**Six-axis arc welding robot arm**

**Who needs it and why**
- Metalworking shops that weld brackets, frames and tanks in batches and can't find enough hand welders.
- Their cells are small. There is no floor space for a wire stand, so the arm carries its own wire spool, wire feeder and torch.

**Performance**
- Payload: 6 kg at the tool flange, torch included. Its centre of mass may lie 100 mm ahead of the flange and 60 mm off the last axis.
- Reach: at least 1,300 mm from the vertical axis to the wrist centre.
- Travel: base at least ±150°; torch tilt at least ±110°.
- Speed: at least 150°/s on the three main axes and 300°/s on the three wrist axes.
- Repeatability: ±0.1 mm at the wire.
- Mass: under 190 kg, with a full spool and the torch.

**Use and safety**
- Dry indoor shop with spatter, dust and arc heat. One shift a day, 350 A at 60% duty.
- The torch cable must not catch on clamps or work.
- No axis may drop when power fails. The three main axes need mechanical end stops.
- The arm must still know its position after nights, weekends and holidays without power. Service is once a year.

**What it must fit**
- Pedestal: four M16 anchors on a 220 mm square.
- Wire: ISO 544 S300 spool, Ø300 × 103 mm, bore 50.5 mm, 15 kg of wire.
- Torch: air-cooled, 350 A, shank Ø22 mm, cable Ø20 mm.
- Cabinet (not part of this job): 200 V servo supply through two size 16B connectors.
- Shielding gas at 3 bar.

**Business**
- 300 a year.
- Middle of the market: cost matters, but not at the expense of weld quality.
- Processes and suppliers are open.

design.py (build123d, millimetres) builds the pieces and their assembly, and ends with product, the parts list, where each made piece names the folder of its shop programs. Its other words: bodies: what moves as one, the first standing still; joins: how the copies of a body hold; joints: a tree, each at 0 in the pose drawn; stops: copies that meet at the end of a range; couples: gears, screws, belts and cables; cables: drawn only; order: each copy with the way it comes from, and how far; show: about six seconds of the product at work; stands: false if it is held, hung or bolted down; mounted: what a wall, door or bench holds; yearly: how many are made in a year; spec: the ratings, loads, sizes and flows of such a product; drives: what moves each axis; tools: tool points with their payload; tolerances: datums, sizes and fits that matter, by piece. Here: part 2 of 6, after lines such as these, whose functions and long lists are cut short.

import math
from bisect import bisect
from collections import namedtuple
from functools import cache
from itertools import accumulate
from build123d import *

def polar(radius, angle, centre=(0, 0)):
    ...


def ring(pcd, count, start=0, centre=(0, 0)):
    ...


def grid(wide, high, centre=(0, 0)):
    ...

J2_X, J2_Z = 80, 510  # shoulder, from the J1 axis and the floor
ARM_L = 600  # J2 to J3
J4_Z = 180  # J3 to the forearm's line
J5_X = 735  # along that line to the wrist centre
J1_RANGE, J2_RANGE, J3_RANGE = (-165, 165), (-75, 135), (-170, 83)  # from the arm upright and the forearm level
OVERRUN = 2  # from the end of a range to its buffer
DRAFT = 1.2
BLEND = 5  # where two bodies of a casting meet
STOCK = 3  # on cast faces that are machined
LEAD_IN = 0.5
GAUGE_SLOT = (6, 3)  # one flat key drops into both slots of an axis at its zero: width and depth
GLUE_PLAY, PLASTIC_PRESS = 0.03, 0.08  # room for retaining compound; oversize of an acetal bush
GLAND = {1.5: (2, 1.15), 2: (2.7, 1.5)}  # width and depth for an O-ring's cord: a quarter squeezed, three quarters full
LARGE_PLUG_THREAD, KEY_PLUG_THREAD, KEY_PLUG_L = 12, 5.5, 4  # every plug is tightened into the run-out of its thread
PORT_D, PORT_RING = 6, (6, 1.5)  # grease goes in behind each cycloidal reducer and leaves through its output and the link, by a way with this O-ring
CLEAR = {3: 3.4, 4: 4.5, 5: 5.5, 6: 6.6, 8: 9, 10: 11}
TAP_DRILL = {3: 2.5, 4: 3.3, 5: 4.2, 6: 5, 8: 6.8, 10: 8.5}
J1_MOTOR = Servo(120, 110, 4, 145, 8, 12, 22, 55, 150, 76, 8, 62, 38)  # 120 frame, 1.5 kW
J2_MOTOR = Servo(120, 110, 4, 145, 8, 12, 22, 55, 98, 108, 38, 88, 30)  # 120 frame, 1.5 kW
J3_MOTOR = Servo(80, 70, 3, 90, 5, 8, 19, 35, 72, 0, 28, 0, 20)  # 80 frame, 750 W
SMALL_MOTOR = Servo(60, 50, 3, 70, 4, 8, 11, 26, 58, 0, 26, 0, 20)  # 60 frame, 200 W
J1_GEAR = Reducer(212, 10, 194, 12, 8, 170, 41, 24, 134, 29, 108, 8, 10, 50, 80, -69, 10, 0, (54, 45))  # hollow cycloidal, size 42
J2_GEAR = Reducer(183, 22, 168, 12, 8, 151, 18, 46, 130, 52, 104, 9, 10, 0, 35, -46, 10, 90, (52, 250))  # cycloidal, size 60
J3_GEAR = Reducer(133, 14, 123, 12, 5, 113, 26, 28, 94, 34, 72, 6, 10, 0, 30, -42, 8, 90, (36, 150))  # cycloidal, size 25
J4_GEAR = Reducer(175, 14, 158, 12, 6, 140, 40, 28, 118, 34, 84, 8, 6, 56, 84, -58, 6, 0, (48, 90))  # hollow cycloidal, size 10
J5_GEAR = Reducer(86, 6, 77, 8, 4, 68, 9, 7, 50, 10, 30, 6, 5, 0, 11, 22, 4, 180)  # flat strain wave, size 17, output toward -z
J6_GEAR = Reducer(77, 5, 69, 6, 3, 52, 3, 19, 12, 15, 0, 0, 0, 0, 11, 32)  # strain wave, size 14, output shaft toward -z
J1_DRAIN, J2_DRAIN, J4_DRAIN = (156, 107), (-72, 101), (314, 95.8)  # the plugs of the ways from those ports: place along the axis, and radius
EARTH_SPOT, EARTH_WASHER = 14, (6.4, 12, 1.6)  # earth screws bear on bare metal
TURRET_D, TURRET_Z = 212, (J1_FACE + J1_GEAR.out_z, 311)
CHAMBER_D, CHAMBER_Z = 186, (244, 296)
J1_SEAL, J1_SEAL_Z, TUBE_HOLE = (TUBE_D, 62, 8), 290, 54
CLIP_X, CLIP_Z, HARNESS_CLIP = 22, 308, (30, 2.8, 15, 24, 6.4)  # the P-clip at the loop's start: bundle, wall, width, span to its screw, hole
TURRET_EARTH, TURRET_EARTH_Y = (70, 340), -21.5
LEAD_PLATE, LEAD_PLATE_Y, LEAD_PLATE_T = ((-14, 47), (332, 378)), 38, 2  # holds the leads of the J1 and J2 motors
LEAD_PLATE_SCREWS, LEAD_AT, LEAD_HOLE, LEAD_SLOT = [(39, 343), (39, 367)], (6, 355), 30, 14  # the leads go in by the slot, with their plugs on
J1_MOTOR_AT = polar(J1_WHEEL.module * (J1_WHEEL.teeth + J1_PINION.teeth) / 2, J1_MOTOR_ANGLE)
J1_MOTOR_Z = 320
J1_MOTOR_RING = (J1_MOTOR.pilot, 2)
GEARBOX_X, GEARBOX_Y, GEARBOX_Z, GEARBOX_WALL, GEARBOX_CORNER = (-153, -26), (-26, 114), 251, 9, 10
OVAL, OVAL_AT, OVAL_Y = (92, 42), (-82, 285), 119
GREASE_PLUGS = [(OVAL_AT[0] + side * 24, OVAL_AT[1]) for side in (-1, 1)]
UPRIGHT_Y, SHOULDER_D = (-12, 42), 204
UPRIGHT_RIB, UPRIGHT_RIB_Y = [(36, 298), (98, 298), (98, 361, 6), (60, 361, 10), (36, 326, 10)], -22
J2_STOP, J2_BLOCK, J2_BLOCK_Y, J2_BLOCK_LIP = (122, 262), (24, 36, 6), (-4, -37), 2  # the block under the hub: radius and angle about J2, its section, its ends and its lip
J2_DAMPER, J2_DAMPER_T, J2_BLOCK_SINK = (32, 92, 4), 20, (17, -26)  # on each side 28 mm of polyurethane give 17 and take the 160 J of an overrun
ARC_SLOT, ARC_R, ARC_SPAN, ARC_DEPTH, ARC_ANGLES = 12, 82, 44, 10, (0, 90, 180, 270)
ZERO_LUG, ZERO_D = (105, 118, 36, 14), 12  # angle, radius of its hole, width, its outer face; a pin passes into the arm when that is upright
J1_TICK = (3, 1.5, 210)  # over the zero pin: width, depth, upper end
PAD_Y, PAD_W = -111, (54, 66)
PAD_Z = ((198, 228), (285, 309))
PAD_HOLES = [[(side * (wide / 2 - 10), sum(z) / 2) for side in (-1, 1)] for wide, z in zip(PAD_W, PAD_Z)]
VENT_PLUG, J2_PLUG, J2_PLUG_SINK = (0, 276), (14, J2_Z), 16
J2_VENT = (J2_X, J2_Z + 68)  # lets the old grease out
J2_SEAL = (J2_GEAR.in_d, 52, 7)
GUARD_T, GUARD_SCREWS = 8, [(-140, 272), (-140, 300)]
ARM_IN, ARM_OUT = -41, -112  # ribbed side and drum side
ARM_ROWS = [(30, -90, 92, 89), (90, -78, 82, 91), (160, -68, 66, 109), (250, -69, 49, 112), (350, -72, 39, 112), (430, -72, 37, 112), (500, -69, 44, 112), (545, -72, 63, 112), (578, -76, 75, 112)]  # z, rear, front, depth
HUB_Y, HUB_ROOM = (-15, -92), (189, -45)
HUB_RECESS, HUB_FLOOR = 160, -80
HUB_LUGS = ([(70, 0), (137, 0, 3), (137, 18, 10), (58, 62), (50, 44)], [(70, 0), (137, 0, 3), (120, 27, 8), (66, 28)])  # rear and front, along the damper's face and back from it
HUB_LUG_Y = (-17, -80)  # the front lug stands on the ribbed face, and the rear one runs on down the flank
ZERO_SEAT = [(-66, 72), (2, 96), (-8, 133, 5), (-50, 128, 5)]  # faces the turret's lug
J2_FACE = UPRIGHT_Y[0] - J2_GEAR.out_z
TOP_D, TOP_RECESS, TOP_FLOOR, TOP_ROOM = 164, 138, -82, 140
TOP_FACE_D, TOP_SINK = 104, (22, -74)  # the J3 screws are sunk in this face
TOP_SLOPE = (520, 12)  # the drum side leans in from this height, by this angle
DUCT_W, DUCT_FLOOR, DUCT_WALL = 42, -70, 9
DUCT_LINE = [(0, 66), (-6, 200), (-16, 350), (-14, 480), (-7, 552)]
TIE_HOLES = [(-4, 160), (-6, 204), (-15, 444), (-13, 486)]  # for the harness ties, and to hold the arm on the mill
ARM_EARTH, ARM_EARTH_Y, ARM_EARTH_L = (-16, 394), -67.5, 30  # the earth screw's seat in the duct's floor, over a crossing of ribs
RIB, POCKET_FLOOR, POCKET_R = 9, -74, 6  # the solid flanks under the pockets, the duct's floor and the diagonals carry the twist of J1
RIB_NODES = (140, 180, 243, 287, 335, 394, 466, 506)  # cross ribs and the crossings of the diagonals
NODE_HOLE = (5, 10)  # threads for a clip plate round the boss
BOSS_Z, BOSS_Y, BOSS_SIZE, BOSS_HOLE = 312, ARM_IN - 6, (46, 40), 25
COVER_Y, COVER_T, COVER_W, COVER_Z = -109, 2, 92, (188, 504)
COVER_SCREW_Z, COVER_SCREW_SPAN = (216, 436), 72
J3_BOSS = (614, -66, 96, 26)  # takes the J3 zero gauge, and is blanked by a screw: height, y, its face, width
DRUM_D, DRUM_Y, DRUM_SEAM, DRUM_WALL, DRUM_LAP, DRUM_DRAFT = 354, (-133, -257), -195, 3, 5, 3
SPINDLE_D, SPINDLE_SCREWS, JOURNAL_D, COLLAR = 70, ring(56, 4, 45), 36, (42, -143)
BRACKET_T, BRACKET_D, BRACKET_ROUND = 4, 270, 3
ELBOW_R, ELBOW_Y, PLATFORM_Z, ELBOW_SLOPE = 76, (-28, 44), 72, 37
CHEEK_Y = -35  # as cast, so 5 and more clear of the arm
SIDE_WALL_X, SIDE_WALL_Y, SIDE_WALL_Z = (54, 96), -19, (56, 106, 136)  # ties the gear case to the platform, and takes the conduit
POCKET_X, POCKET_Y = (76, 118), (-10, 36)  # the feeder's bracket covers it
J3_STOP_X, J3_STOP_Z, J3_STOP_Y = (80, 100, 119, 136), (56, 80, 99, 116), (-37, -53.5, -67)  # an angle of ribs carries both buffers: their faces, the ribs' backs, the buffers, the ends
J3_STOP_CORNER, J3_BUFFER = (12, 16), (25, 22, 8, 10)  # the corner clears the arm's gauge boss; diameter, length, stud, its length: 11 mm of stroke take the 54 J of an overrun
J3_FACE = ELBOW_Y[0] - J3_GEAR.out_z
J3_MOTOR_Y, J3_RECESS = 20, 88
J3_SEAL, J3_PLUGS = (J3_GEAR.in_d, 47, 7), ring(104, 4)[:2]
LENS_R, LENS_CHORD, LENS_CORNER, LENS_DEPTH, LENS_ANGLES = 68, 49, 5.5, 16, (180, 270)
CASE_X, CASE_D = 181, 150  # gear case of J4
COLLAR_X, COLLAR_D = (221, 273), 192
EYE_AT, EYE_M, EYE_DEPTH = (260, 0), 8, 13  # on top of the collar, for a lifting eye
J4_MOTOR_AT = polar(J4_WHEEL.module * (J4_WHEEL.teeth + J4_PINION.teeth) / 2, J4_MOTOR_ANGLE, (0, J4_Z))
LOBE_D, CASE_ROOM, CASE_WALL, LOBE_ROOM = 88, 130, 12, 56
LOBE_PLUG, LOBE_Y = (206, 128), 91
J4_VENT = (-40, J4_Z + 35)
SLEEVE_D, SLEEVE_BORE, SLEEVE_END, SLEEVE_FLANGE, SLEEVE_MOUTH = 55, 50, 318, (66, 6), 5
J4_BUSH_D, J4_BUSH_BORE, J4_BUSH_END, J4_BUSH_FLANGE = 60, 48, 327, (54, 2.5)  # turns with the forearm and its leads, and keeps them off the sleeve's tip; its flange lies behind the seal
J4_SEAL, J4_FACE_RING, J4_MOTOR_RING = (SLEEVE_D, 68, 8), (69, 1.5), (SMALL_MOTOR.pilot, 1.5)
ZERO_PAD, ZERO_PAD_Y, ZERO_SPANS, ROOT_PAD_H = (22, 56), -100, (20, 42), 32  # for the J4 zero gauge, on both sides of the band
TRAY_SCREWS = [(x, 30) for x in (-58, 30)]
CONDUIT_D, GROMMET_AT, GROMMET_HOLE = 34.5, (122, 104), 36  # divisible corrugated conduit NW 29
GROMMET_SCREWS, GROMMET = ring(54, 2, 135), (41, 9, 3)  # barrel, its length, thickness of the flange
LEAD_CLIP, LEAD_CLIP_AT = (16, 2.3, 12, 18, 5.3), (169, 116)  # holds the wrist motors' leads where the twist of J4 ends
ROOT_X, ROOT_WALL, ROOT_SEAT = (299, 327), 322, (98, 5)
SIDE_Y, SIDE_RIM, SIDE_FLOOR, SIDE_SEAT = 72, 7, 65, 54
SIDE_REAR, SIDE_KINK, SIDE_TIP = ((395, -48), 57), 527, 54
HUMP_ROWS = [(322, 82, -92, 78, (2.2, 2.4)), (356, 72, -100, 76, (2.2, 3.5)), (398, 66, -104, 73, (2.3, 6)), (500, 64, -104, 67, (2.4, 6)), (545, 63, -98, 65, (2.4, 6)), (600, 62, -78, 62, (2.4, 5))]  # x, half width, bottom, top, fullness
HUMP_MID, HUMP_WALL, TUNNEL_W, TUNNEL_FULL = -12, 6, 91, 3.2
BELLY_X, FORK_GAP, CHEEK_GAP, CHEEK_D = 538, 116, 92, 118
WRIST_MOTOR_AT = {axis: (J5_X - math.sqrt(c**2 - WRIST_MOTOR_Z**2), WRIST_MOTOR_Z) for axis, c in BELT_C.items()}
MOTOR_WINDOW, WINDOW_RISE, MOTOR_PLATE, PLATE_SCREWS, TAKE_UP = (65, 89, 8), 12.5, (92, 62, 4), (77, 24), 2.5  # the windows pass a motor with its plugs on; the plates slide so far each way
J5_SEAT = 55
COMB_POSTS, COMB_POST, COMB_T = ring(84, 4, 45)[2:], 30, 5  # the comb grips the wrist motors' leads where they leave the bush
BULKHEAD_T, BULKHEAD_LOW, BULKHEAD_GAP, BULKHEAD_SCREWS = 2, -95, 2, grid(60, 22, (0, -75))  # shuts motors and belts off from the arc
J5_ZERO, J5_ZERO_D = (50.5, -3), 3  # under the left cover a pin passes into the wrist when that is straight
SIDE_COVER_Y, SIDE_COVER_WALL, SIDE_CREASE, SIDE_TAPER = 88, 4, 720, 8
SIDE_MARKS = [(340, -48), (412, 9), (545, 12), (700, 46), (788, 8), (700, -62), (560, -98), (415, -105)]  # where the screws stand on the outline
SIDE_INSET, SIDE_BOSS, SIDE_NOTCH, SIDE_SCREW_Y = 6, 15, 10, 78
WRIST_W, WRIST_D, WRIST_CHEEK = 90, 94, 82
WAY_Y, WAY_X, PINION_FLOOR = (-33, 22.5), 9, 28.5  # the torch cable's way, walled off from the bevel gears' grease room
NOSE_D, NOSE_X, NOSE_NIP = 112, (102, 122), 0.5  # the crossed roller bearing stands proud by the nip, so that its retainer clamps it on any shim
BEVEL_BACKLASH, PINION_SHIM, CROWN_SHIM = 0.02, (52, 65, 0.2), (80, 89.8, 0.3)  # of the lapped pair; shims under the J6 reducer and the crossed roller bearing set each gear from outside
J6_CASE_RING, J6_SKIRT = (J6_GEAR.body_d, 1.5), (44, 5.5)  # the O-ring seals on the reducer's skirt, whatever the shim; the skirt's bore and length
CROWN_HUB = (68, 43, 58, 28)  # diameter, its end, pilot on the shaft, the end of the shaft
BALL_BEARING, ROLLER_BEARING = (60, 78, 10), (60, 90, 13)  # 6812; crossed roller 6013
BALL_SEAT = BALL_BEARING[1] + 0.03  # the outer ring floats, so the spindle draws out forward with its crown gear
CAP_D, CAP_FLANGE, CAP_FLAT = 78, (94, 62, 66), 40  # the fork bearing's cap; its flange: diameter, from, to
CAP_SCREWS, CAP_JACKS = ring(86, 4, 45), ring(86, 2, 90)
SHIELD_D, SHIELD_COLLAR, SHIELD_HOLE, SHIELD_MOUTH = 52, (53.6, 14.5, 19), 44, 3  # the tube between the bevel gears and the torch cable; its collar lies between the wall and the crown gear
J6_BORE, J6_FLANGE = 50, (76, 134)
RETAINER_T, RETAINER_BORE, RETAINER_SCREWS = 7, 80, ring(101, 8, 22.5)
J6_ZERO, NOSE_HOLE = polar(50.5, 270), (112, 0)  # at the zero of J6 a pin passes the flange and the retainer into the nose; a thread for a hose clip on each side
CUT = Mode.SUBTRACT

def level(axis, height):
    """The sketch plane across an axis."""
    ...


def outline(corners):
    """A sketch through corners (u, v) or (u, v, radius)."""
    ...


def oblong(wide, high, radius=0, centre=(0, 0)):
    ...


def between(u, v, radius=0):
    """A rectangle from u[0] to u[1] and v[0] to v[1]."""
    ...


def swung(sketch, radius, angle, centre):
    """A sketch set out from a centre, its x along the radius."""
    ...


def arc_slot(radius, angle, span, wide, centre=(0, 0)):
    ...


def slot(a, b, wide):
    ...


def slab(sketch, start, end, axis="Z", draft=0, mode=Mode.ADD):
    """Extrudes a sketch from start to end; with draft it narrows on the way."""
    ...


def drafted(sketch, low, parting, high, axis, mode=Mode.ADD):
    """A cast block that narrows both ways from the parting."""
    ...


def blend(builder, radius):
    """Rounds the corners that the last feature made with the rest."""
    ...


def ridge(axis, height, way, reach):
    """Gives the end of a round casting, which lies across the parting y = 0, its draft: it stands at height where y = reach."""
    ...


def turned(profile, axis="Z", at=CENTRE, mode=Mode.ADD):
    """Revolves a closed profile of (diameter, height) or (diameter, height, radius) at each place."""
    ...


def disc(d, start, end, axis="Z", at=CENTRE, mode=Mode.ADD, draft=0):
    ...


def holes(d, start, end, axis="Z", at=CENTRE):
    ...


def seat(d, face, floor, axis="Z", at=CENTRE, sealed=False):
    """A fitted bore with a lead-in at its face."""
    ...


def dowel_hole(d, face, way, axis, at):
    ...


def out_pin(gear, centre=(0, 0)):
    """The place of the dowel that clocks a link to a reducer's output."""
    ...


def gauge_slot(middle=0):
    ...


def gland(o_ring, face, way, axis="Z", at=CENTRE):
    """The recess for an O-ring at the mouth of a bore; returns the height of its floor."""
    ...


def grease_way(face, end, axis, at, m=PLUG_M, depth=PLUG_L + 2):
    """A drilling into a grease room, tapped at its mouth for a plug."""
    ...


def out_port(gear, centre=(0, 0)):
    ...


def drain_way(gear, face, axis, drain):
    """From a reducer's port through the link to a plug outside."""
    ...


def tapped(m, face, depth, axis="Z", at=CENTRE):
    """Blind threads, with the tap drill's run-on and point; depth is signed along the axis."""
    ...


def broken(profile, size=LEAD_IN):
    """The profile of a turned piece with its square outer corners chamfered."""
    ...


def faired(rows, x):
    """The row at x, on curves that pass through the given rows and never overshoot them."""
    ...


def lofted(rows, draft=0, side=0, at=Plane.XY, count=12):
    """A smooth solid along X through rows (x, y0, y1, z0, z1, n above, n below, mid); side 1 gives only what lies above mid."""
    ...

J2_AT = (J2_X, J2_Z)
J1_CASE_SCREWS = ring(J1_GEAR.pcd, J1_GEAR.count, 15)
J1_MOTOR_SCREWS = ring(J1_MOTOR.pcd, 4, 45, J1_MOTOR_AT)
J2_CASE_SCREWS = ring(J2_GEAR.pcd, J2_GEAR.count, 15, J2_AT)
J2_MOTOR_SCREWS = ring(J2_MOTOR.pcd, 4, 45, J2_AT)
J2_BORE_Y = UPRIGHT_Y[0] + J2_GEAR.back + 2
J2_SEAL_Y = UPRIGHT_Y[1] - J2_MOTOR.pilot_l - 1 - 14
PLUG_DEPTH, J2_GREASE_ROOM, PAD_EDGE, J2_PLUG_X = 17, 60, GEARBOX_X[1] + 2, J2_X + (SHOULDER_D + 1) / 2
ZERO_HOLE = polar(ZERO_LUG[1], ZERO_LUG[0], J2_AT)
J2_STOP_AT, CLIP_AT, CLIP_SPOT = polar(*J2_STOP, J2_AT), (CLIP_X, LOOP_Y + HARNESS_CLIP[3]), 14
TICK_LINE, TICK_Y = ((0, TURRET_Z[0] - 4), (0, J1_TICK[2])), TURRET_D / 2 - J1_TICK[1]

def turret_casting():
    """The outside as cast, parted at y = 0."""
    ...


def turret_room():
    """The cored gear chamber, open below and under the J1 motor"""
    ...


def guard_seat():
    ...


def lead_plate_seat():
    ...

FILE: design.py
def make_turret():
    low, (inner, outer) = TURRET_Z[0], UPRIGHT_Y
    with BuildPart() as turret:
        add(turret_casting())
        add(turret_room(), mode=CUT)
        holes(2 * TURRET_D, low, low - 4 * STOCK)
        seat(J1_GEAR.body_d, low, CHAMBER_Z[0] - 3, sealed=True)
        tapped(8, low, 17, at=J1_CASE_SCREWS)
        holes(J1_SEAL[1] + 26, J1_SEAL_Z - 2 * STOCK, J1_SEAL_Z)
        seat(J1_SEAL[1], J1_SEAL_Z, J1_SEAL_Z + J1_SEAL[2])
        holes(TUBE_HOLE, J1_SEAL_Z, TURRET_Z[1] + 20)
        holes(CLIP_SPOT, CLIP_Z, TURRET_Z[1] + 2, at=[CLIP_AT])
        tapped(6, CLIP_Z, -8.5, at=[CLIP_AT])
        holes(EARTH_SPOT, TURRET_EARTH_Y, UPRIGHT_RIB_Y - 1, "Y", [TURRET_EARTH])
        tapped(6, TURRET_EARTH_Y, 11, "Y", [TURRET_EARTH])
        slab(between((GEARBOX_X[0] - 10, PAD_EDGE), (GEARBOX_Y[0] - 10, GEARBOX_Y[1] + 10)), J1_MOTOR_Z, J1_MOTOR_Z + 4 * STOCK, mode=CUT)
        seat(J1_MOTOR.pilot, gland(J1_MOTOR_RING, J1_MOTOR_Z, -1, at=[J1_MOTOR_AT]), J1_MOTOR_Z - J1_MOTOR.pilot_l - 1, at=[J1_MOTOR_AT])
        tapped(8, J1_MOTOR_Z, -16, at=J1_MOTOR_SCREWS)
        holes(SHOULDER_D + 10, inner, inner - 2 * STOCK, "Y", [J2_AT])
        holes(SHOULDER_D + 10, outer, outer + 2 * STOCK, "Y", [J2_AT])
        seat(J2_GEAR.body_d, inner, J2_BORE_Y, "Y", [J2_AT], sealed=True)
        tapped(8, inner, 17, "Y", J2_CASE_SCREWS)
        seat(J2_MOTOR.pilot, outer, outer - J2_MOTOR.pilot_l - 1, "Y", [J2_AT])
        seat(J2_SEAL[1], outer - J2_MOTOR.pilot_l - 1, J2_SEAL_Y, "Y", [J2_AT])
        holes(J2_SEAL[1] - 6, J2_BORE_Y, outer, "Y", [J2_AT])
        holes(J2_GREASE_ROOM, J2_BORE_Y, J2_SEAL_Y - 3, "Y", [J2_AT])
        tapped(8, outer, -16, "Y", J2_MOTOR_SCREWS)
        for angle in ARC_ANGLES:
            slab(arc_slot(ARC_R, angle, ARC_SPAN, ARC_SLOT, J2_AT), outer, outer - ARC_DEPTH, "Y", mode=CUT)
        holes(ZERO_D, inner - 1, ZERO_LUG[3] + 1, "Y", [ZERO_HOLE])
        slab(swung(oblong(*J2_BLOCK), *J2_STOP, J2_AT), inner, J2_BLOCK_Y[0], "Y", mode=CUT)
        tapped(10, J2_BLOCK_Y[0], 21, "Y", [J2_STOP_AT])
        slab(lead_plate_seat(), LEAD_PLATE_Y, outer, "Y", mode=CUT)
        tapped(5, LEAD_PLATE_Y, -10, "Y", LEAD_PLATE_SCREWS)
        slab(slot(*TICK_LINE, J1_TICK[0]), TICK_Y, TURRET_D / 2 + 1, "Y", mode=CUT)
        slab(between((-PAD_W[1], PAD_W[1]), TURRET_Z), PAD_Y, PAD_Y - 2 * STOCK, "Y", mode=CUT)
        slab(between(gauge_slot(), (low, PAD_Z[0][1] + 5)), PAD_Y, PAD_Y + GAUGE_SLOT[1], "Y", mode=CUT)
        tapped(5, PAD_Y, 9, "Y", PAD_HOLES[0])
        tapped(8, PAD_Y, 13, "Y", PAD_HOLES[1])
        grease_way(PAD_Y, -CHAMBER_D / 2 + 3, "Y", [VENT_PLUG], 8, LARGE_PLUG_THREAD)
        grease_way(OVAL_Y, GEARBOX_Y[1] - 26, "Y", GREASE_PLUGS, 8, LARGE_PLUG_THREAD)
        holes(TAP_DRILL[8], J2_X, J2_X + SHOULDER_D, "X", [J2_PLUG])
        holes(8, J2_PLUG_X - PLUG_DEPTH, J2_PLUG_X, "X", [J2_PLUG])
        turned([(0, J2_PLUG_X), (J2_PLUG_SINK, J2_PLUG_X), (0, J2_PLUG_X - J2_PLUG_SINK / 2)], "X", [J2_PLUG], CUT)
        grease_way(outer, J2_BORE_Y, "Y", [J2_VENT])
        slab(guard_seat(), GEARBOX_Y[0], GEARBOX_Y[0] - 2 * STOCK, "Y", mode=CUT)
        tapped(8, GEARBOX_Y[0], 15, "Y", GUARD_SCREWS)
    return turret.part


# ---- Lower arm
J3_AT = (0, ARM_L)
J2_OUT_SCREWS = ring(J2_GEAR.out_pcd, J2_GEAR.out_count, 30)
J3_OUT_SCREWS = ring(J3_GEAR.out_pcd, J3_GEAR.out_count, 0, J3_AT)
J3_PORT = out_port(J3_GEAR, J3_AT)
ARM_ZERO = polar(ZERO_LUG[1], ZERO_LUG[0])


def across_arm(share, z, inset=0):
    """The place at height z, from the rear edge (share -1) to the front edge (1)."""
    _, rear, front, _ = faired(ARM_ROWS, z)
    return (rear + front) / 2 + share * ((front - rear) / 2 - inset), z


COVER_SCREWS = [(across_arm(0, z)[0] + side * COVER_SCREW_SPAN / 2, z) for z in COVER_SCREW_Z for side in (-1, 1)]
BOSS_AT = across_arm(0, BOSS_Z)
NODE_HOLES = [across_arm(side, z, RIB) for z in RIB_NODES[3:5] for side in (-1, 1)]


def duct(wide):
    """The cable duct's outline along the arm."""
    sides = [[(x + side * wide / 2, z, 400) if 0 < k < len(DUCT_LINE) - 1 else (x + side * wide / 2, z) for k, (x, z) in enumerate(DUCT_LINE)] for side in (1, -1)]
    return outline(sides[0] + sides[1][::-1])


def hub_lug(end, corners):
    """The lug that meets the damper of J2 past that end of its range."""
    way = math.copysign(1, end)
    angle, face = J2_STOP[1] + end + way * OVERRUN, J2_DAMPER[1] / 2
    return outline([(*polar(way * (face + back), angle + 90, polar(radius, angle)), *rest) for radius, back, *rest in corners])


def earth_seat():
    x, z = ARM_EARTH
    return ARM_EARTH, (x, z - ARM_EARTH_L)


def rib_cells():
    """The pockets between the cross ribs and diagonals."""
    a, b, c, d, e, f, g, h = RIB_NODES
    cells = [[(-1, a), (1, a), (1, b), (-1, b)], [(-1, b), (1, b), (0, c)], [(0, c), (1, d), (1, e), (0, f), (-1, e), (-1, d)], [(0, f), (1, g), (-1, g)], [(-1, g), (1, g), (1, h), (-1, h)]]
    cells += [[(side, low), (side, high), (0, tip)] for side in (-1, 1) for low, tip, high in ((b, c, d), (e, f, g))]
    for cell in cells:
        with BuildSketch() as pocket:
            add(outline([across_arm(share, z, RIB) for share, z in cell]))
            offset(amount=-RIB / 2, kind=Kind.INTERSECTION)
            fillet(pocket.vertices(), POCKET_R)
        yield pocket.sketch


@cache
def arm_casting():
    """The arm as cast, parted at its ribbed face."""
    along = Plane((0, 0, 0), x_dir=(0, 0, 1), z_dir=(0, -1, 0))
    with BuildPart() as arm:
        add(lofted([(z, -front, -rear, -ARM_IN, depth, 8, 8, -ARM_IN) for z, rear, front, depth in ARM_ROWS], 1.5, 1, along, 14))
        turned([(0, HUB_Y[0] + STOCK), (SHOULDER_D - 1, HUB_Y[0] + STOCK), (SHOULDER_D + 0.5, ARM_IN), (SHOULDER_D - 3, HUB_Y[1], 8), (0, HUB_Y[1])], "Y")
        turned([(0, ARM_IN + 1), (TOP_D - 2, ARM_IN + 1), (TOP_D, ARM_IN - 0.5), (TOP_D - 4, ARM_OUT + 1, 6), (0, ARM_OUT + 1)], "Y", [J3_AT])
        high, y, face, wide = J3_BOSS
        slab(between((TOP_D / 2 - 14, face + STOCK), (high - wide / 2, high + wide / 2), 4), ARM_IN, y - wide / 2, "Y", 2)
        rear_lug, front_lug = map(hub_lug, J2_RANGE, HUB_LUGS)
        drafted(rear_lug, HUB_LUG_Y[1], ARM_IN, HUB_LUG_Y[0], "Y")
        for lug in (front_lug, outline(ZERO_SEAT)):
            slab(lug, ARM_IN, HUB_LUG_Y[0], "Y", 2)
        knee, lean = TOP_SLOPE
        slab(outline([(ARM_OUT - 2, knee - 10), (ARM_OUT - 2, ARM_L + TOP_D), (ARM_OUT - 2 + (ARM_L + TOP_D - knee + 10) * math.tan(math.radians(lean)), ARM_L + TOP_D)]), -TOP_D, TOP_D, "X", mode=CUT)
        slab(duct(DUCT_W + 3), ARM_OUT - 1, DUCT_FLOOR, "Y", 2, CUT)
        turned([(0, ARM_OUT - 1), (HUB_RECESS + 4, ARM_OUT - 1), (HUB_RECESS, HUB_FLOOR - STOCK, 4), (0, HUB_FLOOR - STOCK)], "Y", mode=CUT)
        turned([(0, ARM_OUT - 1), (TOP_RECESS + 4, ARM_OUT - 1), (TOP_RECESS, TOP_FLOOR - STOCK, 4), (0, TOP_FLOOR - STOCK)], "Y", [J3_AT], CUT)
    return arm.part


@cache
def arm_rooms():
    """The cored hollows: between the ribs, and round the J2 and J3 reducers."""
    room, shelf = HUB_ROOM
    with BuildPart() as pockets:
        for cell in rib_cells():
            slab(cell, ARM_IN + 0.5, POCKET_FLOOR, "Y", 2)
        slab(duct(DUCT_W + 2 * DUCT_WALL + 2), POCKET_FLOOR - 1, DUCT_FLOOR + DUCT_WALL, "Y", 2, CUT)
        slab(oblong(*BOSS_SIZE, 5, BOSS_AT), DUCT_FLOOR, BOSS_Y, "Y", 3, CUT)
    with BuildPart() as hub:
        turned([(0, 0), (room + 2, 0), (room - 1, shelf, 3), (J2_GEAR.body_d + 8, shelf), (J2_GEAR.body_d + 6, J2_FACE + STOCK, 2), (0, J2_FACE + STOCK)], "Y")
    with BuildPart() as top:
        turned([(0, ARM_IN + 2), (TOP_ROOM + 2, ARM_IN + 2), (TOP_ROOM, J3_FACE + STOCK, 3), (0, J3_FACE + STOCK)], "Y", [J3_AT])
    return pockets.part, hub.part, top.part


def make_lower_arm():
    with BuildPart() as arm:
        add(arm_casting())
        add(arm_rooms(), mode=CUT)
        holes(SHOULDER_D + 10, HUB_Y[0], 0, "Y")
        seat(J2_GEAR.out_d, J2_FACE + STOCK, J2_FACE, "Y")
        holes(J2_GEAR.out_pcd + 24, HUB_FLOOR, HUB_FLOOR - 2 * STOCK, "Y")
        holes(CLEAR[10], J2_FACE, HUB_FLOOR, "Y", J2_OUT_SCREWS)
        dowel_hole(J2_GEAR.pin, J2_FACE, -1, "Y", out_pin(J2_GEAR))
        drain_way(J2_GEAR, J2_FACE, "Y", J2_DRAIN)
        holes(ZERO_D, HUB_LUG_Y[0], HUB_LUG_Y[0] - 16, "Y", [ARM_ZERO])
        tapped(6, HUB_FLOOR, 12, "Y", SPINDLE_SCREWS)
        seat(J3_GEAR.out_d, J3_FACE + STOCK, J3_FACE, "Y", [J3_AT])
        holes(TOP_FACE_D, TOP_FLOOR, TOP_FLOOR - 2 * STOCK, "Y", [J3_AT])
        holes(TOP_SINK[0], TOP_SINK[1], TOP_FLOOR, "Y", J3_OUT_SCREWS)
        holes(CLEAR[10], J3_FACE, TOP_FLOOR, "Y", J3_OUT_SCREWS)
        dowel_hole(J3_GEAR.pin, J3_FACE, -1, "Y", out_pin(J3_GEAR, J3_AT))
        grease_way(TOP_FLOOR, gland(PORT_RING, J3_FACE, -1, "Y", [J3_PORT]), "Y", [J3_PORT])
        tapped(NODE_HOLE[0], ARM_IN, -NODE_HOLE[1], "Y", NODE_HOLES)
        slab(between((-TOP_D, TOP_D), COVER_Z), COVER_Y, ARM_OUT - 2, "Y", mode=CUT)
        tapped(4, COVER_Y, 9, "Y", COVER_SCREWS)
        holes(CLEAR[6], DUCT_FLOOR - 1, DUCT_FLOOR + DUCT_WALL + 1, "Y", TIE_HOLES)
        holes(BOSS_HOLE, ARM_IN, DUCT_FLOOR - 1, "Y", [BOSS_AT])
        slab(slot(*earth_seat(), EARTH_SPOT), DUCT_FLOOR - 1, ARM_EARTH_Y, "Y", mode=CUT)
        tapped(6, ARM_EARTH_Y, 12, "Y", [ARM_EARTH])
        high, y, face, wide = J3_BOSS
        slab(oblong(4 * wide, 2 * wide, 0, (y, high)), face, face + 2 * STOCK, "X", mode=CUT)
        tapped(8, face, -14, "X", [(y, high)])
    return arm.part


# ---- Elbow
J4_AT = (0, J4_Z)
J3_CASE_SCREWS = ring(J3_GEAR.pcd, J3_GEAR.count, 15)
J3_MOTOR_SCREWS = ring(J3_MOTOR.pcd, 4, 45)
J4_CASE_SCREWS = ring(J4_GEAR.pcd, J4_GEAR.count, 15, J4_AT)
J4_MOTOR_SCREWS = ring(SMALL_MOTOR.pcd, 4, 45, J4_MOTOR_AT)
J3_BORE_Y = ELBOW_Y[0] + J3_GEAR.back + 2
J3_SEAL_Y = J3_MOTOR_Y - J3_MOTOR.pilot_l - 1 - 11
J3_MOTOR_SEAT = (J3_RECESS - 3, J3_RECESS - 3, 9)
PLATFORM_END, CASE_FACE_Z, WALL_CLEAR, FACE_MILL_R = 160, PLATFORM_Z + 10, 4, 40
J4_BORE_X = COLLAR_X[1] - J4_GEAR.back - 2
COLLAR_PAD_AT = (COLLAR_X[1] - ZERO_PAD[0] / 2 - 2, J4_Z)
COLLAR_PAD_HOLES = [(COLLAR_PAD_AT[0], J4_Z + side * span / 2) for span in ZERO_SPANS for side in (-1, 1)]
CONDUIT_SCREWS = [(GROMMET_AT[0] + x, GROMMET_AT[1] + z) for x, z in GROMMET_SCREWS]


def on_slope(z, inset=0):
    """Where the elbow's slanted underside, or a line inset from it, passes height z."""
    angle = math.radians(ELBOW_SLOPE)
    return (ELBOW_R - inset + z * math.cos(angle)) / math.sin(angle), z


def stop_ribs():
    """The angle of ribs as cast, with stock on the faces for the buffers."""
    (x, back, _, front), (z, top, _, high), (along, up) = J3_STOP_X, J3_STOP_Z, J3_STOP_CORNER
    return outline([(x - STOCK, z + up + 4, 4), (x + along + 2, z - STOCK, 4), (front, z - STOCK, 4), (front, top, 5), (back, top, 12), (back, high, 5), (x - STOCK, high, 4)])


J3_STOPS = (("X", J3_STOP_X[0], (J3_STOP_Y[1], J3_STOP_Z[2])), ("Z", J3_STOP_Z[0], (J3_STOP_X[2], J3_STOP_Y[1])))  # the rear flank meets the first, the front flank the second


def side_wall(more=0):
    (rear, knee), (low, shoulder, top) = SIDE_WALL_X, SIDE_WALL_Z
    return outline([(rear - more, low, 6), (CASE_X - 20, low), (CASE_X + 6, PLATFORM_Z), (CASE_X + 6, top + more), (knee - more, top + more, 16), (rear - more, shoulder + more, 10)])


def lens(angle):
    """A lightening pocket beside the J3 motor; its straight side leaves a wall to the motor's recess."""
    with BuildSketch() as sketch:
        Circle(LENS_R)
        split(bisect_by=Plane.YZ.offset(LENS_CHORD))
        fillet(sketch.vertices().group_by(Axis.X)[0], LENS_CORNER)
    return sketch.sketch.rotate(Axis.Z, angle)


@cache
def elbow_casting():
    """The outside as cast, parted at y = 0."""
    deck, under = PLATFORM_Z + STOCK + 1, J4_Z - COLLAR_D / 2 + 16
    plate = outline([(-ELBOW_R, deck, 4), (-ELBOW_R, -ELBOW_R * math.tan(math.radians(45 + ELBOW_SLOPE / 2)), ELBOW_R), on_slope(under), (on_slope(under)[0], J4_Z), (CASE_X + 2, J4_Z), (CASE_X + 2, deck + 22), (CASE_X - 10, deck, 12)])
    with BuildPart() as elbow:
        turned([(0, CASE_X - 2 * STOCK), (CASE_D - 2, CASE_X - 2 * STOCK, 6), (CASE_D, COLLAR_X[0] - 4), (COLLAR_D - 14, COLLAR_X[0] - 2), (COLLAR_D - 12, COLLAR_X[0] + 2), (COLLAR_D, COLLAR_X[0] + 4, 3), (COLLAR_D, COLLAR_X[1] + 2 * STOCK), (0, COLLAR_X[1] + 2 * STOCK)], "X", [J4_AT])
        ridge("X", CASE_X - STOCK, -1, CASE_D / 2)
        ridge("X", COLLAR_X[1] + STOCK - 0.5, 1, COLLAR_D / 2)
        drafted(plate, ELBOW_Y[0] + 1, 0, ELBOW_Y[1], "Y")
        disc(J3_GEAR.flange_d + 8, ELBOW_Y[0] + 2, ELBOW_Y[0] - STOCK, "Y", draft=10)
        cheeks = [outline([on_slope(low, inset), on_slope(high, inset), (on_slope(high, inset)[0], under + 32 - step), (CASE_X + 3 + step, under + 32 - step), (CASE_X + 3 + step, deck - step), (on_slope(low, inset)[0] - 8, deck - step)]).face().moved(level("Y", y).location)
                  for y, inset, low, high, step in ((ELBOW_Y[0] + 2, 2, -16, under, 1), (CHEEK_Y, 19, 10, under + 20, 2))]
        loft(cheeks, ruled=True)
        slab(side_wall(), SIDE_WALL_Y, CHEEK_Y, "Y", 2)
        slab(stop_ribs(), ELBOW_Y[0] + 2, J3_STOP_Y[2], "Y", DRAFT)
        y, z = J4_MOTOR_AT
        with BuildPart() as lobe:
            slab(outline([(0, z - LOBE_D / 2 - 2), (y + LOBE_D / 2, z - LOBE_D / 2, LOBE_D / 2 - 8), (y + LOBE_D / 2 - 2, z + LOBE_D / 2, LOBE_D / 2 - 12), (0, z + LOBE_D / 2 + 2)]), CASE_X - 10, COLLAR_X[0] + 20, "X")
            rear, toe = CASE_X - STOCK - 2, on_slope(80, 2)
            slab(outline([(rear, 60), on_slope(60, 2), toe, (toe[0], 2 * J4_Z), (rear, 2 * J4_Z)]), 0, COLLAR_D / 2, "Y", DRAFT, Mode.INTERSECT)
        add(lobe.part)
        slab(oblong(*ZERO_PAD, 3, COLLAR_PAD_AT), 8 - COLLAR_D / 2, ZERO_PAD_Y, "Y", 3)
        slab(oblong(J3_RECESS + 2, J3_RECESS + 2, 9), ELBOW_Y[1] + 0.5, J3_MOTOR_Y + STOCK, "Y", 2, CUT)
    return elbow.part


@cache
def elbow_room():
    """The cored gear case of J4"""
    bore, rear = J4_GEAR.body_d - 2 * STOCK, CASE_X + CASE_WALL
    with BuildPart() as room:
        turned([(0, CASE_X - 3 * STOCK), (SLEEVE_D - 2 * STOCK, CASE_X - 3 * STOCK), (SLEEVE_D - 2 * STOCK, rear), (CASE_ROOM, rear, 4), (bore, J4_BORE_X), (bore, COLLAR_X[1] + 3 * STOCK), (0, COLLAR_X[1] + 3 * STOCK)], "X", [J4_AT])
        turned([(0, rear + 0.5), (LOBE_ROOM, rear + 0.5, 3), (LOBE_ROOM, COLLAR_X[0] - 1, 3), (0, COLLAR_X[0] - 1)], "X", [J4_MOTOR_AT])
    return room.part


@cache
def elbow_pocket():
    """The cored pocket under the platform"""
    (rear, front), top = POCKET_X, PLATFORM_Z + 3 * STOCK
    with BuildPart() as room:
        slab(outline([(rear, top), (rear, -22, 9), (front, 10, 12), (front, top)]), *POCKET_Y, "Y")
    return room.part

def make_elbow():
    inner, outer = ELBOW_Y
    with BuildPart() as elbow:
        add(elbow_casting())
        add([elbow_room(), elbow_pocket()], mode=CUT)
        holes(J3_GEAR.flange_d + 10, inner, inner - STOCK - 1, "Y")
        seat(J3_GEAR.body_d, inner, J3_BORE_Y, "Y", sealed=True)
        tapped(5, inner, 13, "Y", J3_CASE_SCREWS)
        slab(oblong(*J3_MOTOR_SEAT), J3_MOTOR_Y, J3_MOTOR_Y + 2 * STOCK, "Y", mode=CUT)
        seat(J3_MOTOR.pilot, J3_MOTOR_Y, J3_MOTOR_Y - J3_MOTOR.pilot_l - 1, "Y")
        seat(J3_SEAL[1], J3_MOTOR_Y - J3_MOTOR.pilot_l - 1, J3_SEAL_Y, "Y")
        holes(J3_SEAL[1] - 6, J3_BORE_Y, J3_MOTOR_Y, "Y")
        tapped(5, J3_MOTOR_Y, -13, "Y", J3_MOTOR_SCREWS)
        grease_way(outer, J3_BORE_Y, "Y", J3_PLUGS)
        for angle in LENS_ANGLES:
            slab(lens(angle), outer + 1, outer - LENS_DEPTH, "Y", mode=CUT)
        x, y, z, far = SIDE_WALL_X[0] - WALL_CLEAR, SIDE_WALL_Y + WALL_CLEAR, SIDE_WALL_Z[2] + WALL_CLEAR, COLLAR_D  # the faces stop short of the side wall
        slab(outline([(-far, -far), (x, -far), (x, y), (PLATFORM_END, y, FACE_MILL_R), (PLATFORM_END, far), (-far, far)]), PLATFORM_Z, PLATFORM_Z + 3 * STOCK, mode=CUT)
        tapped(6, PLATFORM_Z, -14, at=TRAY_SCREWS)
        slab(outline([(far, CASE_FACE_Z), (y, CASE_FACE_Z, FACE_MILL_R), (y, z), (-far, z), (-far, 2 * J4_Z), (far, 2 * J4_Z)]), CASE_X, CASE_X - 4 * STOCK, "X", mode=CUT)
        holes(GROMMET_HOLE, CHEEK_Y, SIDE_WALL_Y, "Y", [GROMMET_AT])
        tapped(4, CHEEK_Y, 9, "Y", CONDUIT_SCREWS)
        holes(CLEAR[5], CHEEK_Y, SIDE_WALL_Y, "Y", [LEAD_CLIP_AT])
        (x, *_, front), (z, *_, high) = J3_STOP_X, J3_STOP_Z
        for stock in (between((x - 2 * STOCK, x), (z, high)), between((x, front), (z - 2 * STOCK, z))):
            slab(stock, J3_STOP_Y[0], J3_STOP_Y[2], "Y", mode=CUT)
        for axis, face, at in J3_STOPS:
            tapped(J3_BUFFER[2], face, J3_BUFFER[3] + 2, axis, [at])
        seat(SLEEVE_D + GLUE_PLAY, CASE_X, CASE_X + CASE_WALL + 1, "X", [J4_AT])
        seat(SMALL_MOTOR.pilot, gland(J4_MOTOR_RING, CASE_X, 1, "X", [J4_MOTOR_AT]), CASE_X + CASE_WALL + 2, "X", [J4_MOTOR_AT])
        tapped(4, CASE_X, 7.5, "X", J4_MOTOR_SCREWS)
        grease_way(CASE_X, CASE_X + CASE_WALL + 1, "X", [J4_VENT])
        grease_way(LOBE_Y, J4_MOTOR_AT[0] + LOBE_ROOM / 4, "Y", [LOBE_PLUG])
        holes(COLLAR_D + 10, COLLAR_X[1], COLLAR_X[1] + 4 * STOCK, "X", [J4_AT])
        seat(J4_GEAR.body_d, COLLAR_X[1], J4_BORE_X, "X", [J4_AT], sealed=True)
        tapped(6, COLLAR_X[1], -16, "X", J4_CASE_SCREWS)
        tapped(EYE_M, J4_Z + COLLAR_D / 2, -EYE_DEPTH, at=[EYE_AT])
        tapped(4, ZERO_PAD_Y, 7, "Y", COLLAR_PAD_HOLES)
        slab(between(COLLAR_X, gauge_slot(J4_Z)), ZERO_PAD_Y, ZERO_PAD_Y + GAUGE_SLOT[1], "Y", mode=CUT)
    return elbow.part


# ---- Forearm
J5_AT = (J5_X, 0)
J4_FACE = COLLAR_X[1] + J4_GEAR.out_z
J4_SEAL_X = J4_FACE + GLAND[J4_FACE_RING[1]][1] + LEAD_IN + J4_SEAL[2]
J4_BUSH_X = J4_SEAL_X + J4_BUSH_FLANGE[1]
BULKHEAD_X, BELLY_TOP = BELLY_X - 8, -54
J4_OUT_SCREWS = ring(J4_GEAR.out_pcd, J4_GEAR.out_count, 22.5)
J5_CASE_SCREWS = ring(J5_GEAR.pcd, J5_GEAR.count, 22.5, J5_AT)
PLATE_SCREW_AT = {axis: grid(*PLATE_SCREWS, at) for axis, at in WRIST_MOTOR_AT.items()}
SIDES = {"J5": -1, "J6": 1}
WINDOW_AT = [(x, z + WINDOW_RISE) for x, z in WRIST_MOTOR_AT.values()]
PLATE_SEAT, WINDOW_END = (MOTOR_PLATE[0] + 2 * TAKE_UP + 1, MOTOR_PLATE[1] + 4, 6), TUNNEL_W / 2 - 18
ROOT_PAD_AT = (sum(ROOT_X) / 2, 0)
FORK_SCREWS, FORK_ZERO = [(J5_X + x, z) for x, z in CAP_SCREWS], (J5_X + J5_ZERO[0], J5_ZERO[1])


def side_outline(inset=0):
    """The outline of a beam and its cover: round at the rear, level to the kink, then rising to the wrist."""
    (x, z), rear = SIDE_REAR
    edges = []
    for side in (1, -1):
        kink = Vector(SIDE_KINK, z + side * rear)
        reach = Vector(J5_X, 0) - kink
        rise = math.atan2(reach.Y, reach.X) + side * math.asin(SIDE_TIP / reach.length)
        knee = (SIDE_KINK + side * inset * math.tan(rise / 2), z + side * (rear - inset))
        edges.append([(x, knee[1]), knee, polar(SIDE_TIP - inset, math.degrees(rise) + side * 90, J5_AT)])
    top, bottom = edges
    with BuildSketch() as sketch:
        with BuildLine():
            Polyline(*bottom)
            ThreePointArc(bottom[2], (J5_X + SIDE_TIP - inset, 0), top[2])
            Polyline(*top[::-1])
            ThreePointArc(top[0], (x - rear + inset, z), bottom[0])
        make_face()
        for knee in (top[1], bottom[1]):
            fillet(sketch.vertices().sort_by_distance((*knee, 0))[0], 60)
    return sketch.sketch


def on_outline(inset):
    wire = side_outline(inset).wire()
    return [tuple(round(v, 1) for v in wire.closest_points((*mark, 0))[0])[:2] for mark in SIDE_MARKS]


SIDE_SCREWS, SIDE_EDGE = on_outline(SIDE_INSET), on_outline(-SIDE_INSET)


@cache
def forearm_casting():
    """The outside as cast, parted at y = 0, with the belt rooms of both sides."""
    with BuildPart() as forearm:
        turned([(0, ROOT_X[0] - 2 * STOCK), (COLLAR_D, ROOT_X[0] - 2 * STOCK), (COLLAR_D, ROOT_X[1] + 1, 5), (0, ROOT_X[1] + 1)], "X")
        ridge("X", ROOT_X[0] - STOCK + 0.5, -1, COLLAR_D / 2)
        ridge("X", ROOT_X[1] - 1.5, 1, COLLAR_D / 2)
        add(lofted([(x, -half, half, bottom, top, *n, HUMP_MID) for x, half, bottom, top, n in HUMP_ROWS]))
        blend(forearm, BLEND)
        drafted(side_outline(-1.5), -SIDE_Y - STOCK, 0, SIDE_Y + STOCK, "Y")
        slab(oblong(ZERO_PAD[0], ROOT_PAD_H, 3, ROOT_PAD_AT), 8 - COLLAR_D / 2, ZERO_PAD_Y, "Y", 3)
        for side in (-1, 1):
            slab(side_outline(SIDE_RIM), side * (SIDE_Y + STOCK + 8), side * SIDE_FLOOR, "Y", 2, CUT)
            slab(belt_well(), side * (SIDE_FLOOR + 1), side * (SIDE_SEAT + STOCK), "Y", 2, CUT)
            disc(SIDE_BOSS + 1.5, 0, side * (SIDE_Y + STOCK), "Y", SIDE_SCREWS, draft=DRAFT)
    return forearm.part


def belt_well():
    """The deep part of a belt room, where the motor plate lies"""
    (x, z), rear = SIDE_REAR
    return slot((x, z), (BELLY_X - 46, z), 2 * (rear - SIDE_RIM - 1))


@cache
def forearm_room():
    """The cored tunnel for the torch cable and motors, and the gap of the fork."""
    rows = [(x, -TUNNEL_W / 2, TUNNEL_W / 2, bottom + HUMP_WALL, top - HUMP_WALL, TUNNEL_FULL, n[1] + 2, HUMP_MID) for x, _, bottom, top, n in HUMP_ROWS]
    rows = [(ROOT_WALL + STOCK, -51, 51, -60, 58, 2.6, 2.6, HUMP_MID), (345, -47, 47, -84, 64, 3, 3.5, HUMP_MID), *rows[2:-1], (rows[-1][0] + 2, *rows[-1][1:])]
    hood, clear = HUMP_ROWS[-1][0] - 4, 2 * J4_Z
    with BuildPart() as tunnel:
        add(lofted(rows))
        slab(between((BULKHEAD_X - HUMP_WALL, clear + J5_X), (-clear, BELLY_TOP), 4), -SIDE_Y, SIDE_Y, "Y", mode=CUT)  # front wall of the belly
    with BuildPart() as gap:
        slab(outline([(BELLY_X - 18, -130), (BULKHEAD_X, -100), (BULKHEAD_X, -20), (hood, -20, 16), (hood, 80), (J5_X + 80, 80), (J5_X + 80, -130)]), -TUNNEL_W / 2 - 1, TUNNEL_W / 2 + 1, "Y")
        slab(outline([(BELLY_X + 10, -130), (BELLY_X + 10, -18, 8), (hood + 1, -18, 16), (hood + 1, 80), (J5_X + 80, 80), (J5_X + 80, -130)]), -FORK_GAP / 2, FORK_GAP / 2, "Y")
        for side in (-1, 1):  # cheeks that carry the wrist
            disc(CHEEK_D + 14, side * (FORK_GAP / 2 + 0.5), side * (CHEEK_GAP / 2 - STOCK), "Y", [J5_AT], CUT, 35)
    with BuildPart() as room:
        add([tunnel.part, gap.part])
        disc(SLEEVE_D + 4, ROOT_X[0] - 3 * STOCK, ROOT_WALL + 2 * STOCK, "X")
    return room.part


def cap_room():
    """The recess for the bearing cap's flange, which spares the boss at the fork's tip."""
    with BuildSketch() as sketch:
        with Locations(J5_AT):
            Circle(CAP_FLANGE[0] / 2 + 0.5)
        add(between((J5_X + CAP_FLAT + 1, J5_X + CHEEK_D), (-CHEEK_D, CHEEK_D)), mode=CUT)
        fillet(sketch.vertices().group_by(Axis.X)[-1], 9)
    return sketch.sketch


def make_forearm():
    with BuildPart() as forearm:
        add(forearm_casting())
        add(forearm_room(), mode=CUT)
        holes(COLLAR_D + 10, ROOT_X[0], ROOT_X[0] - 4 * STOCK, "X")
        holes(J4_GEAR.body_d + 6, ROOT_X[0], J4_FACE - 4, "X")
        seat(J4_GEAR.out_d, J4_FACE - 4, J4_FACE, "X")
        seat(J4_SEAL[1], gland(J4_FACE_RING, J4_FACE, 1, "X"), J4_BUSH_X, "X")
        holes(J4_BUSH_D, J4_BUSH_X, ROOT_WALL + STOCK, "X")
        holes(ROOT_SEAT[0], ROOT_WALL, ROOT_WALL + ROOT_SEAT[1], "X")
        holes(CLEAR[6], J4_FACE, ROOT_WALL, "X", J4_OUT_SCREWS)
        holes(5, J4_FACE, ROOT_WALL, "X", COMB_POSTS)
        holes(4, BULKHEAD_X, BULKHEAD_X - HUMP_WALL, "X", BULKHEAD_SCREWS)
        dowel_hole(J4_GEAR.pin, J4_FACE, 1, "X", out_pin(J4_GEAR))
        drain_way(J4_GEAR, J4_FACE, "X", J4_DRAIN)
        slab(between(ROOT_X, gauge_slot()), ZERO_PAD_Y, ZERO_PAD_Y + GAUGE_SLOT[1], "Y", mode=CUT)
        holes(CHEEK_D, -CHEEK_GAP / 2, CHEEK_GAP / 2, "Y", [J5_AT])
        for axis, side in SIDES.items():
            slab(side_outline(-10), side * SIDE_Y, side * (SIDE_Y + 2 * STOCK), "Y", mode=CUT)
            tapped(4, side * SIDE_Y, -side * 11, "Y", SIDE_SCREWS)
            slab(oblong(*PLATE_SEAT, WRIST_MOTOR_AT[axis]), side * SIDE_SEAT, side * SIDE_Y, "Y", mode=CUT)
            tapped(4, side * SIDE_SEAT, -side * 13, "Y", PLATE_SCREW_AT[axis])
            for at in WINDOW_AT:
                slab(oblong(*MOTOR_WINDOW, at), side * SIDE_Y, side * WINDOW_END, "Y", mode=CUT)
        holes(J5_GEAR.flange_d + 2, -J5_SEAT, -SIDE_Y, "Y", [J5_AT])
        seat(J5_GEAR.body_d, -J5_SEAT, -CHEEK_GAP / 2, "Y", [J5_AT])
        holes(4, -J5_SEAT, -CHEEK_GAP / 2, "Y", J5_CASE_SCREWS)
        slab(cap_room(), CAP_FLANGE[1], SIDE_Y, "Y", mode=CUT)
        seat(CAP_D, CAP_FLANGE[1], CHEEK_GAP / 2, "Y", [J5_AT])
        tapped(4, CAP_FLANGE[1], -9, "Y", FORK_SCREWS)
        holes(J5_ZERO_D, SIDE_Y, CHEEK_GAP / 2, "Y", [FORK_ZERO])
    return forearm.part


def dish(side, inset, rim, top):
    """A cover's form on the side -1 or 1; its nose slopes in from the crease."""
    drop = 100 * math.tan(math.radians(SIDE_TAPER))
    with BuildPart() as solid:
        slab(side_outline(inset), side * rim, side * top, "Y", 4)
        fillet(solid.faces().sort_by(Axis.Y)[-(side > 0)].edges(), 2.5)
        slab(outline([(SIDE_CREASE - 100, side * (top + drop)), (SIDE_CREASE + 100, side * (top - drop)), (SIDE_CREASE + 100, side * (top + drop))]), -J4_Z, J4_Z, mode=CUT)
    return solid.part


@cache
def cover_casting(side):
    return dish(side, 0, SIDE_Y - 2, SIDE_COVER_Y)


@cache
def cover_room(side):
    with BuildPart() as room:
        add(dish(side, SIDE_COVER_WALL, SIDE_Y - 3, SIDE_COVER_Y - SIDE_COVER_WALL))
        disc(SIDE_BOSS, side * (SIDE_Y - 4), side * SIDE_COVER_Y, "Y", SIDE_SCREWS, CUT, -2)
    return room.part


def side_cover(side):
    with BuildPart() as cover:
        add(cover_casting(side))
        add(cover_room(side), mode=CUT)
        slab(side_outline(-10), side * SIDE_Y, side * (SIDE_Y - 4), "Y", mode=CUT)
        holes(CLEAR[4], side * SIDE_Y, side * SIDE_COVER_Y, "Y", SIDE_SCREWS)
        for screw, edge in zip(SIDE_SCREWS, SIDE_EDGE):
            slab(slot(screw, edge, SIDE_NOTCH), side * SIDE_SCREW_Y, side * (SIDE_COVER_Y + 1), "Y", mode=CUT)
    return cover.part


def make_right_cover():
    return side_cover(-1)


def make_left_cover():
    return side_cover(1)


# ---- Wrist housing
J5_OUT_HOLES = ring(J5_GEAR.out_pcd, J5_GEAR.out_count, 90)
J5_OUT_SCREWS = J5_OUT_HOLES[:4]  # those behind the grease room's wall
J6_CASE_SCREWS = ring(J6_GEAR.pcd, J6_GEAR.count, 30)
J5_PILOT, J5_SCREW_Y, J5_SEAT_X = 18, -36, WAY_X - 2
SHIM_Y, SHIELD_FLOOR, COLLAR_ROOM = WRIST_W / 2 - PINION_SHIM[2], WAY_X - 0.5, SHIELD_D + 2
CROWN_ROOM_X, CROWN_ROOM_D, WRIST_FLAT_X = 15.5, 80, NOSE_X[0] - 8
ROLLER_X, NOSE_FACE = NOSE_X[1] - ROLLER_BEARING[2], NOSE_X[1] - NOSE_NIP
WRIST_RIB = (20, 52, 24)  # width, top, the place of its grease plug
WRIST_BOSS_Z = WRIST_RIB[1] + 8  # top of that plug's boss
WRIST_SPOTS = {1: WRIST_RIB[1] + 6, -1: 1 - WRIST_D / 2}  # spot faces of the grease screws; the outlet lies below, across the crown gear from the inlet
J6_GLAND = (J6_CASE_RING[0] + 2 * GLAND[J6_CASE_RING[1]][1], GLAND[J6_CASE_RING[1]][0])


@cache
def wrist_casting():
    """The outside as cast, parted at y = 0."""
    half = WRIST_W / 2 + STOCK
    with BuildPart() as wrist:
        turned([(0, 2), (WRIST_D, WAY_X - 2, 8), (WRIST_D, NOSE_X[0] - 4, 3), (NOSE_D, NOSE_X[0] + 1, 3), (NOSE_D, NOSE_X[1] + 2 * STOCK), (0, NOSE_X[1] + 2 * STOCK)], "X")
        ridge("X", NOSE_X[1] + STOCK, 1, NOSE_D / 2)
        for side in (-1, 1):
            disc(WRIST_CHEEK + 2, 0, side * half, "Y", draft=DRAFT)
        wide, top, plug = WRIST_RIB
        with BuildPart() as rib:
            turned([(0, WAY_X + 7), (wide, WAY_X + 8, 4), (wide, NOSE_X[0] - 10, 4), (0, NOSE_X[0] - 9)], "X", [(0, top - wide / 2)])
        add(rib.part)
        drafted(between((plug - 11, plug + 11), (WRIST_D / 2 - 10, WRIST_BOSS_Z), 3), -wide / 2 - 1, 0, wide / 2 + 1, "Y")
    return wrist.part


@cache
def wrist_room():
    """The cored room of the crown gear, and behind its wall the way of the torch cable, open for its swing."""
    with BuildPart() as room:
        bore, end, way = BALL_BEARING[1] - 2 * STOCK, NOSE_X[1] + 3 * STOCK, 2 * WAY_Y[1] - 1
        turned([(0, 0), (way, 0), (way, CROWN_ROOM_X), (CROWN_ROOM_D, CROWN_ROOM_X, 1.5), (CROWN_ROOM_D, CROWN_HUB[1]), (bore, CROWN_HUB[1]), (bore, end), (0, end)], "X")
        slab(between((-WRIST_CHEEK / 2 - 12, WAY_X), (-60, 60)), *WAY_Y, "Y")
    return room.part


def make_wrist():
    half = WRIST_W / 2
    with BuildPart() as wrist:
        add(wrist_casting())
        add(wrist_room(), mode=CUT)
        holes(NOSE_D + 10, NOSE_FACE, NOSE_X[1] + 3 * STOCK, "X")
        seat(ROLLER_BEARING[1], NOSE_FACE, ROLLER_X - CROWN_SHIM[2], "X")
        seat(BALL_SEAT, ROLLER_X - CROWN_SHIM[2], CROWN_HUB[1] - 1, "X")
        tapped(4, NOSE_FACE, -10, "X", RETAINER_SCREWS)
        for side in (-1, 1):
            slab(between((-WRIST_CHEEK, WRIST_FLAT_X), (-WRIST_CHEEK, WRIST_CHEEK)), side * half, side * (half + 2 * STOCK), "Y", mode=CUT)
            tapped(4, side * NOSE_D / 2, -side * 6, "Y", [NOSE_HOLE])
        holes(4, NOSE_FACE, NOSE_FACE - 8, "X", [J6_ZERO])
        holes(SHIELD_D, SHIELD_FLOOR, CROWN_ROOM_X, "X")
        holes(COLLAR_ROOM, SHIELD_COLLAR[1], CROWN_ROOM_X + 1, "X")
        holes(J6_GEAR.flange_d + 1, half, SHIM_Y, "Y")
        holes(J6_GLAND[0], SHIM_Y, SHIM_Y - J6_GLAND[1], "Y")
        seat(J6_GEAR.body_d, SHIM_Y - J6_GLAND[1], PINION_FLOOR, "Y")
        tapped(3, SHIM_Y, -5.5, "Y", J6_CASE_SCREWS)
        grease_way(PINION_FLOOR, WAY_Y[1], "Y", J5_OUT_SCREWS, depth=KEY_PLUG_THREAD)  # plugged ways for the key
        holes(J5_ZERO_D, half, half - 3, "Y", [J5_ZERO])
        slab(between((-WRIST_CHEEK, J5_SEAT_X), (-WRIST_CHEEK, WRIST_CHEEK)), J5_SCREW_Y, WAY_Y[0] + 1, "Y", mode=CUT)
        seat(J5_PILOT, -half, 5 - half, "Y")
        holes(CLEAR[5], -half, J5_SCREW_Y, "Y", J5_OUT_SCREWS)
        holes(J5_GEAR.pin, -half, J5_SCREW_Y, "Y", [out_pin(J5_GEAR)])
        for side, spot_face in WRIST_SPOTS.items():
            holes(12, spot_face, spot_face + 3 * side, at=[(WRIST_RIB[2], 0)])
            holes(5, spot_face, side * J6_BORE / 2, at=[(WRIST_RIB[2], 0)])
    return wrist.part


# ---- Turned pieces: profiles of (diameter, height)
def lathe_piece(profile):
    with BuildPart() as piece:
        turned(profile)
    return piece.part


def wheel_profile(gear, hub):
    tip = gear.module * (gear.teeth + 2)
    return broken([(hub[0], 0), (tip, 0), (tip, gear.face), (hub[0], gear.face)], 0.3)


def pinion_profile(gear, hub, bore):
    tip = gear.module * (gear.teeth + 2)
    return broken([(bore, 0), (tip, 0), (tip, gear.face), (hub[0], gear.face), (hub[0], hub[1]), (bore, hub[1])], 0.3)


def belled(profile, mouth):
    """The profile with a radius for the chamfer at its mouth: from the face, to the bore, radius."""
    face, bore, radius = mouth
    return [(bore[0], face[1], radius) if corner == face else corner for corner in profile if corner != bore]


J6_SHAFT_D = ROLLER_BEARING[0]
BALL_X = CROWN_HUB[1]
DRUM_BACK = DRUM_Y[0] + BRACKET_T
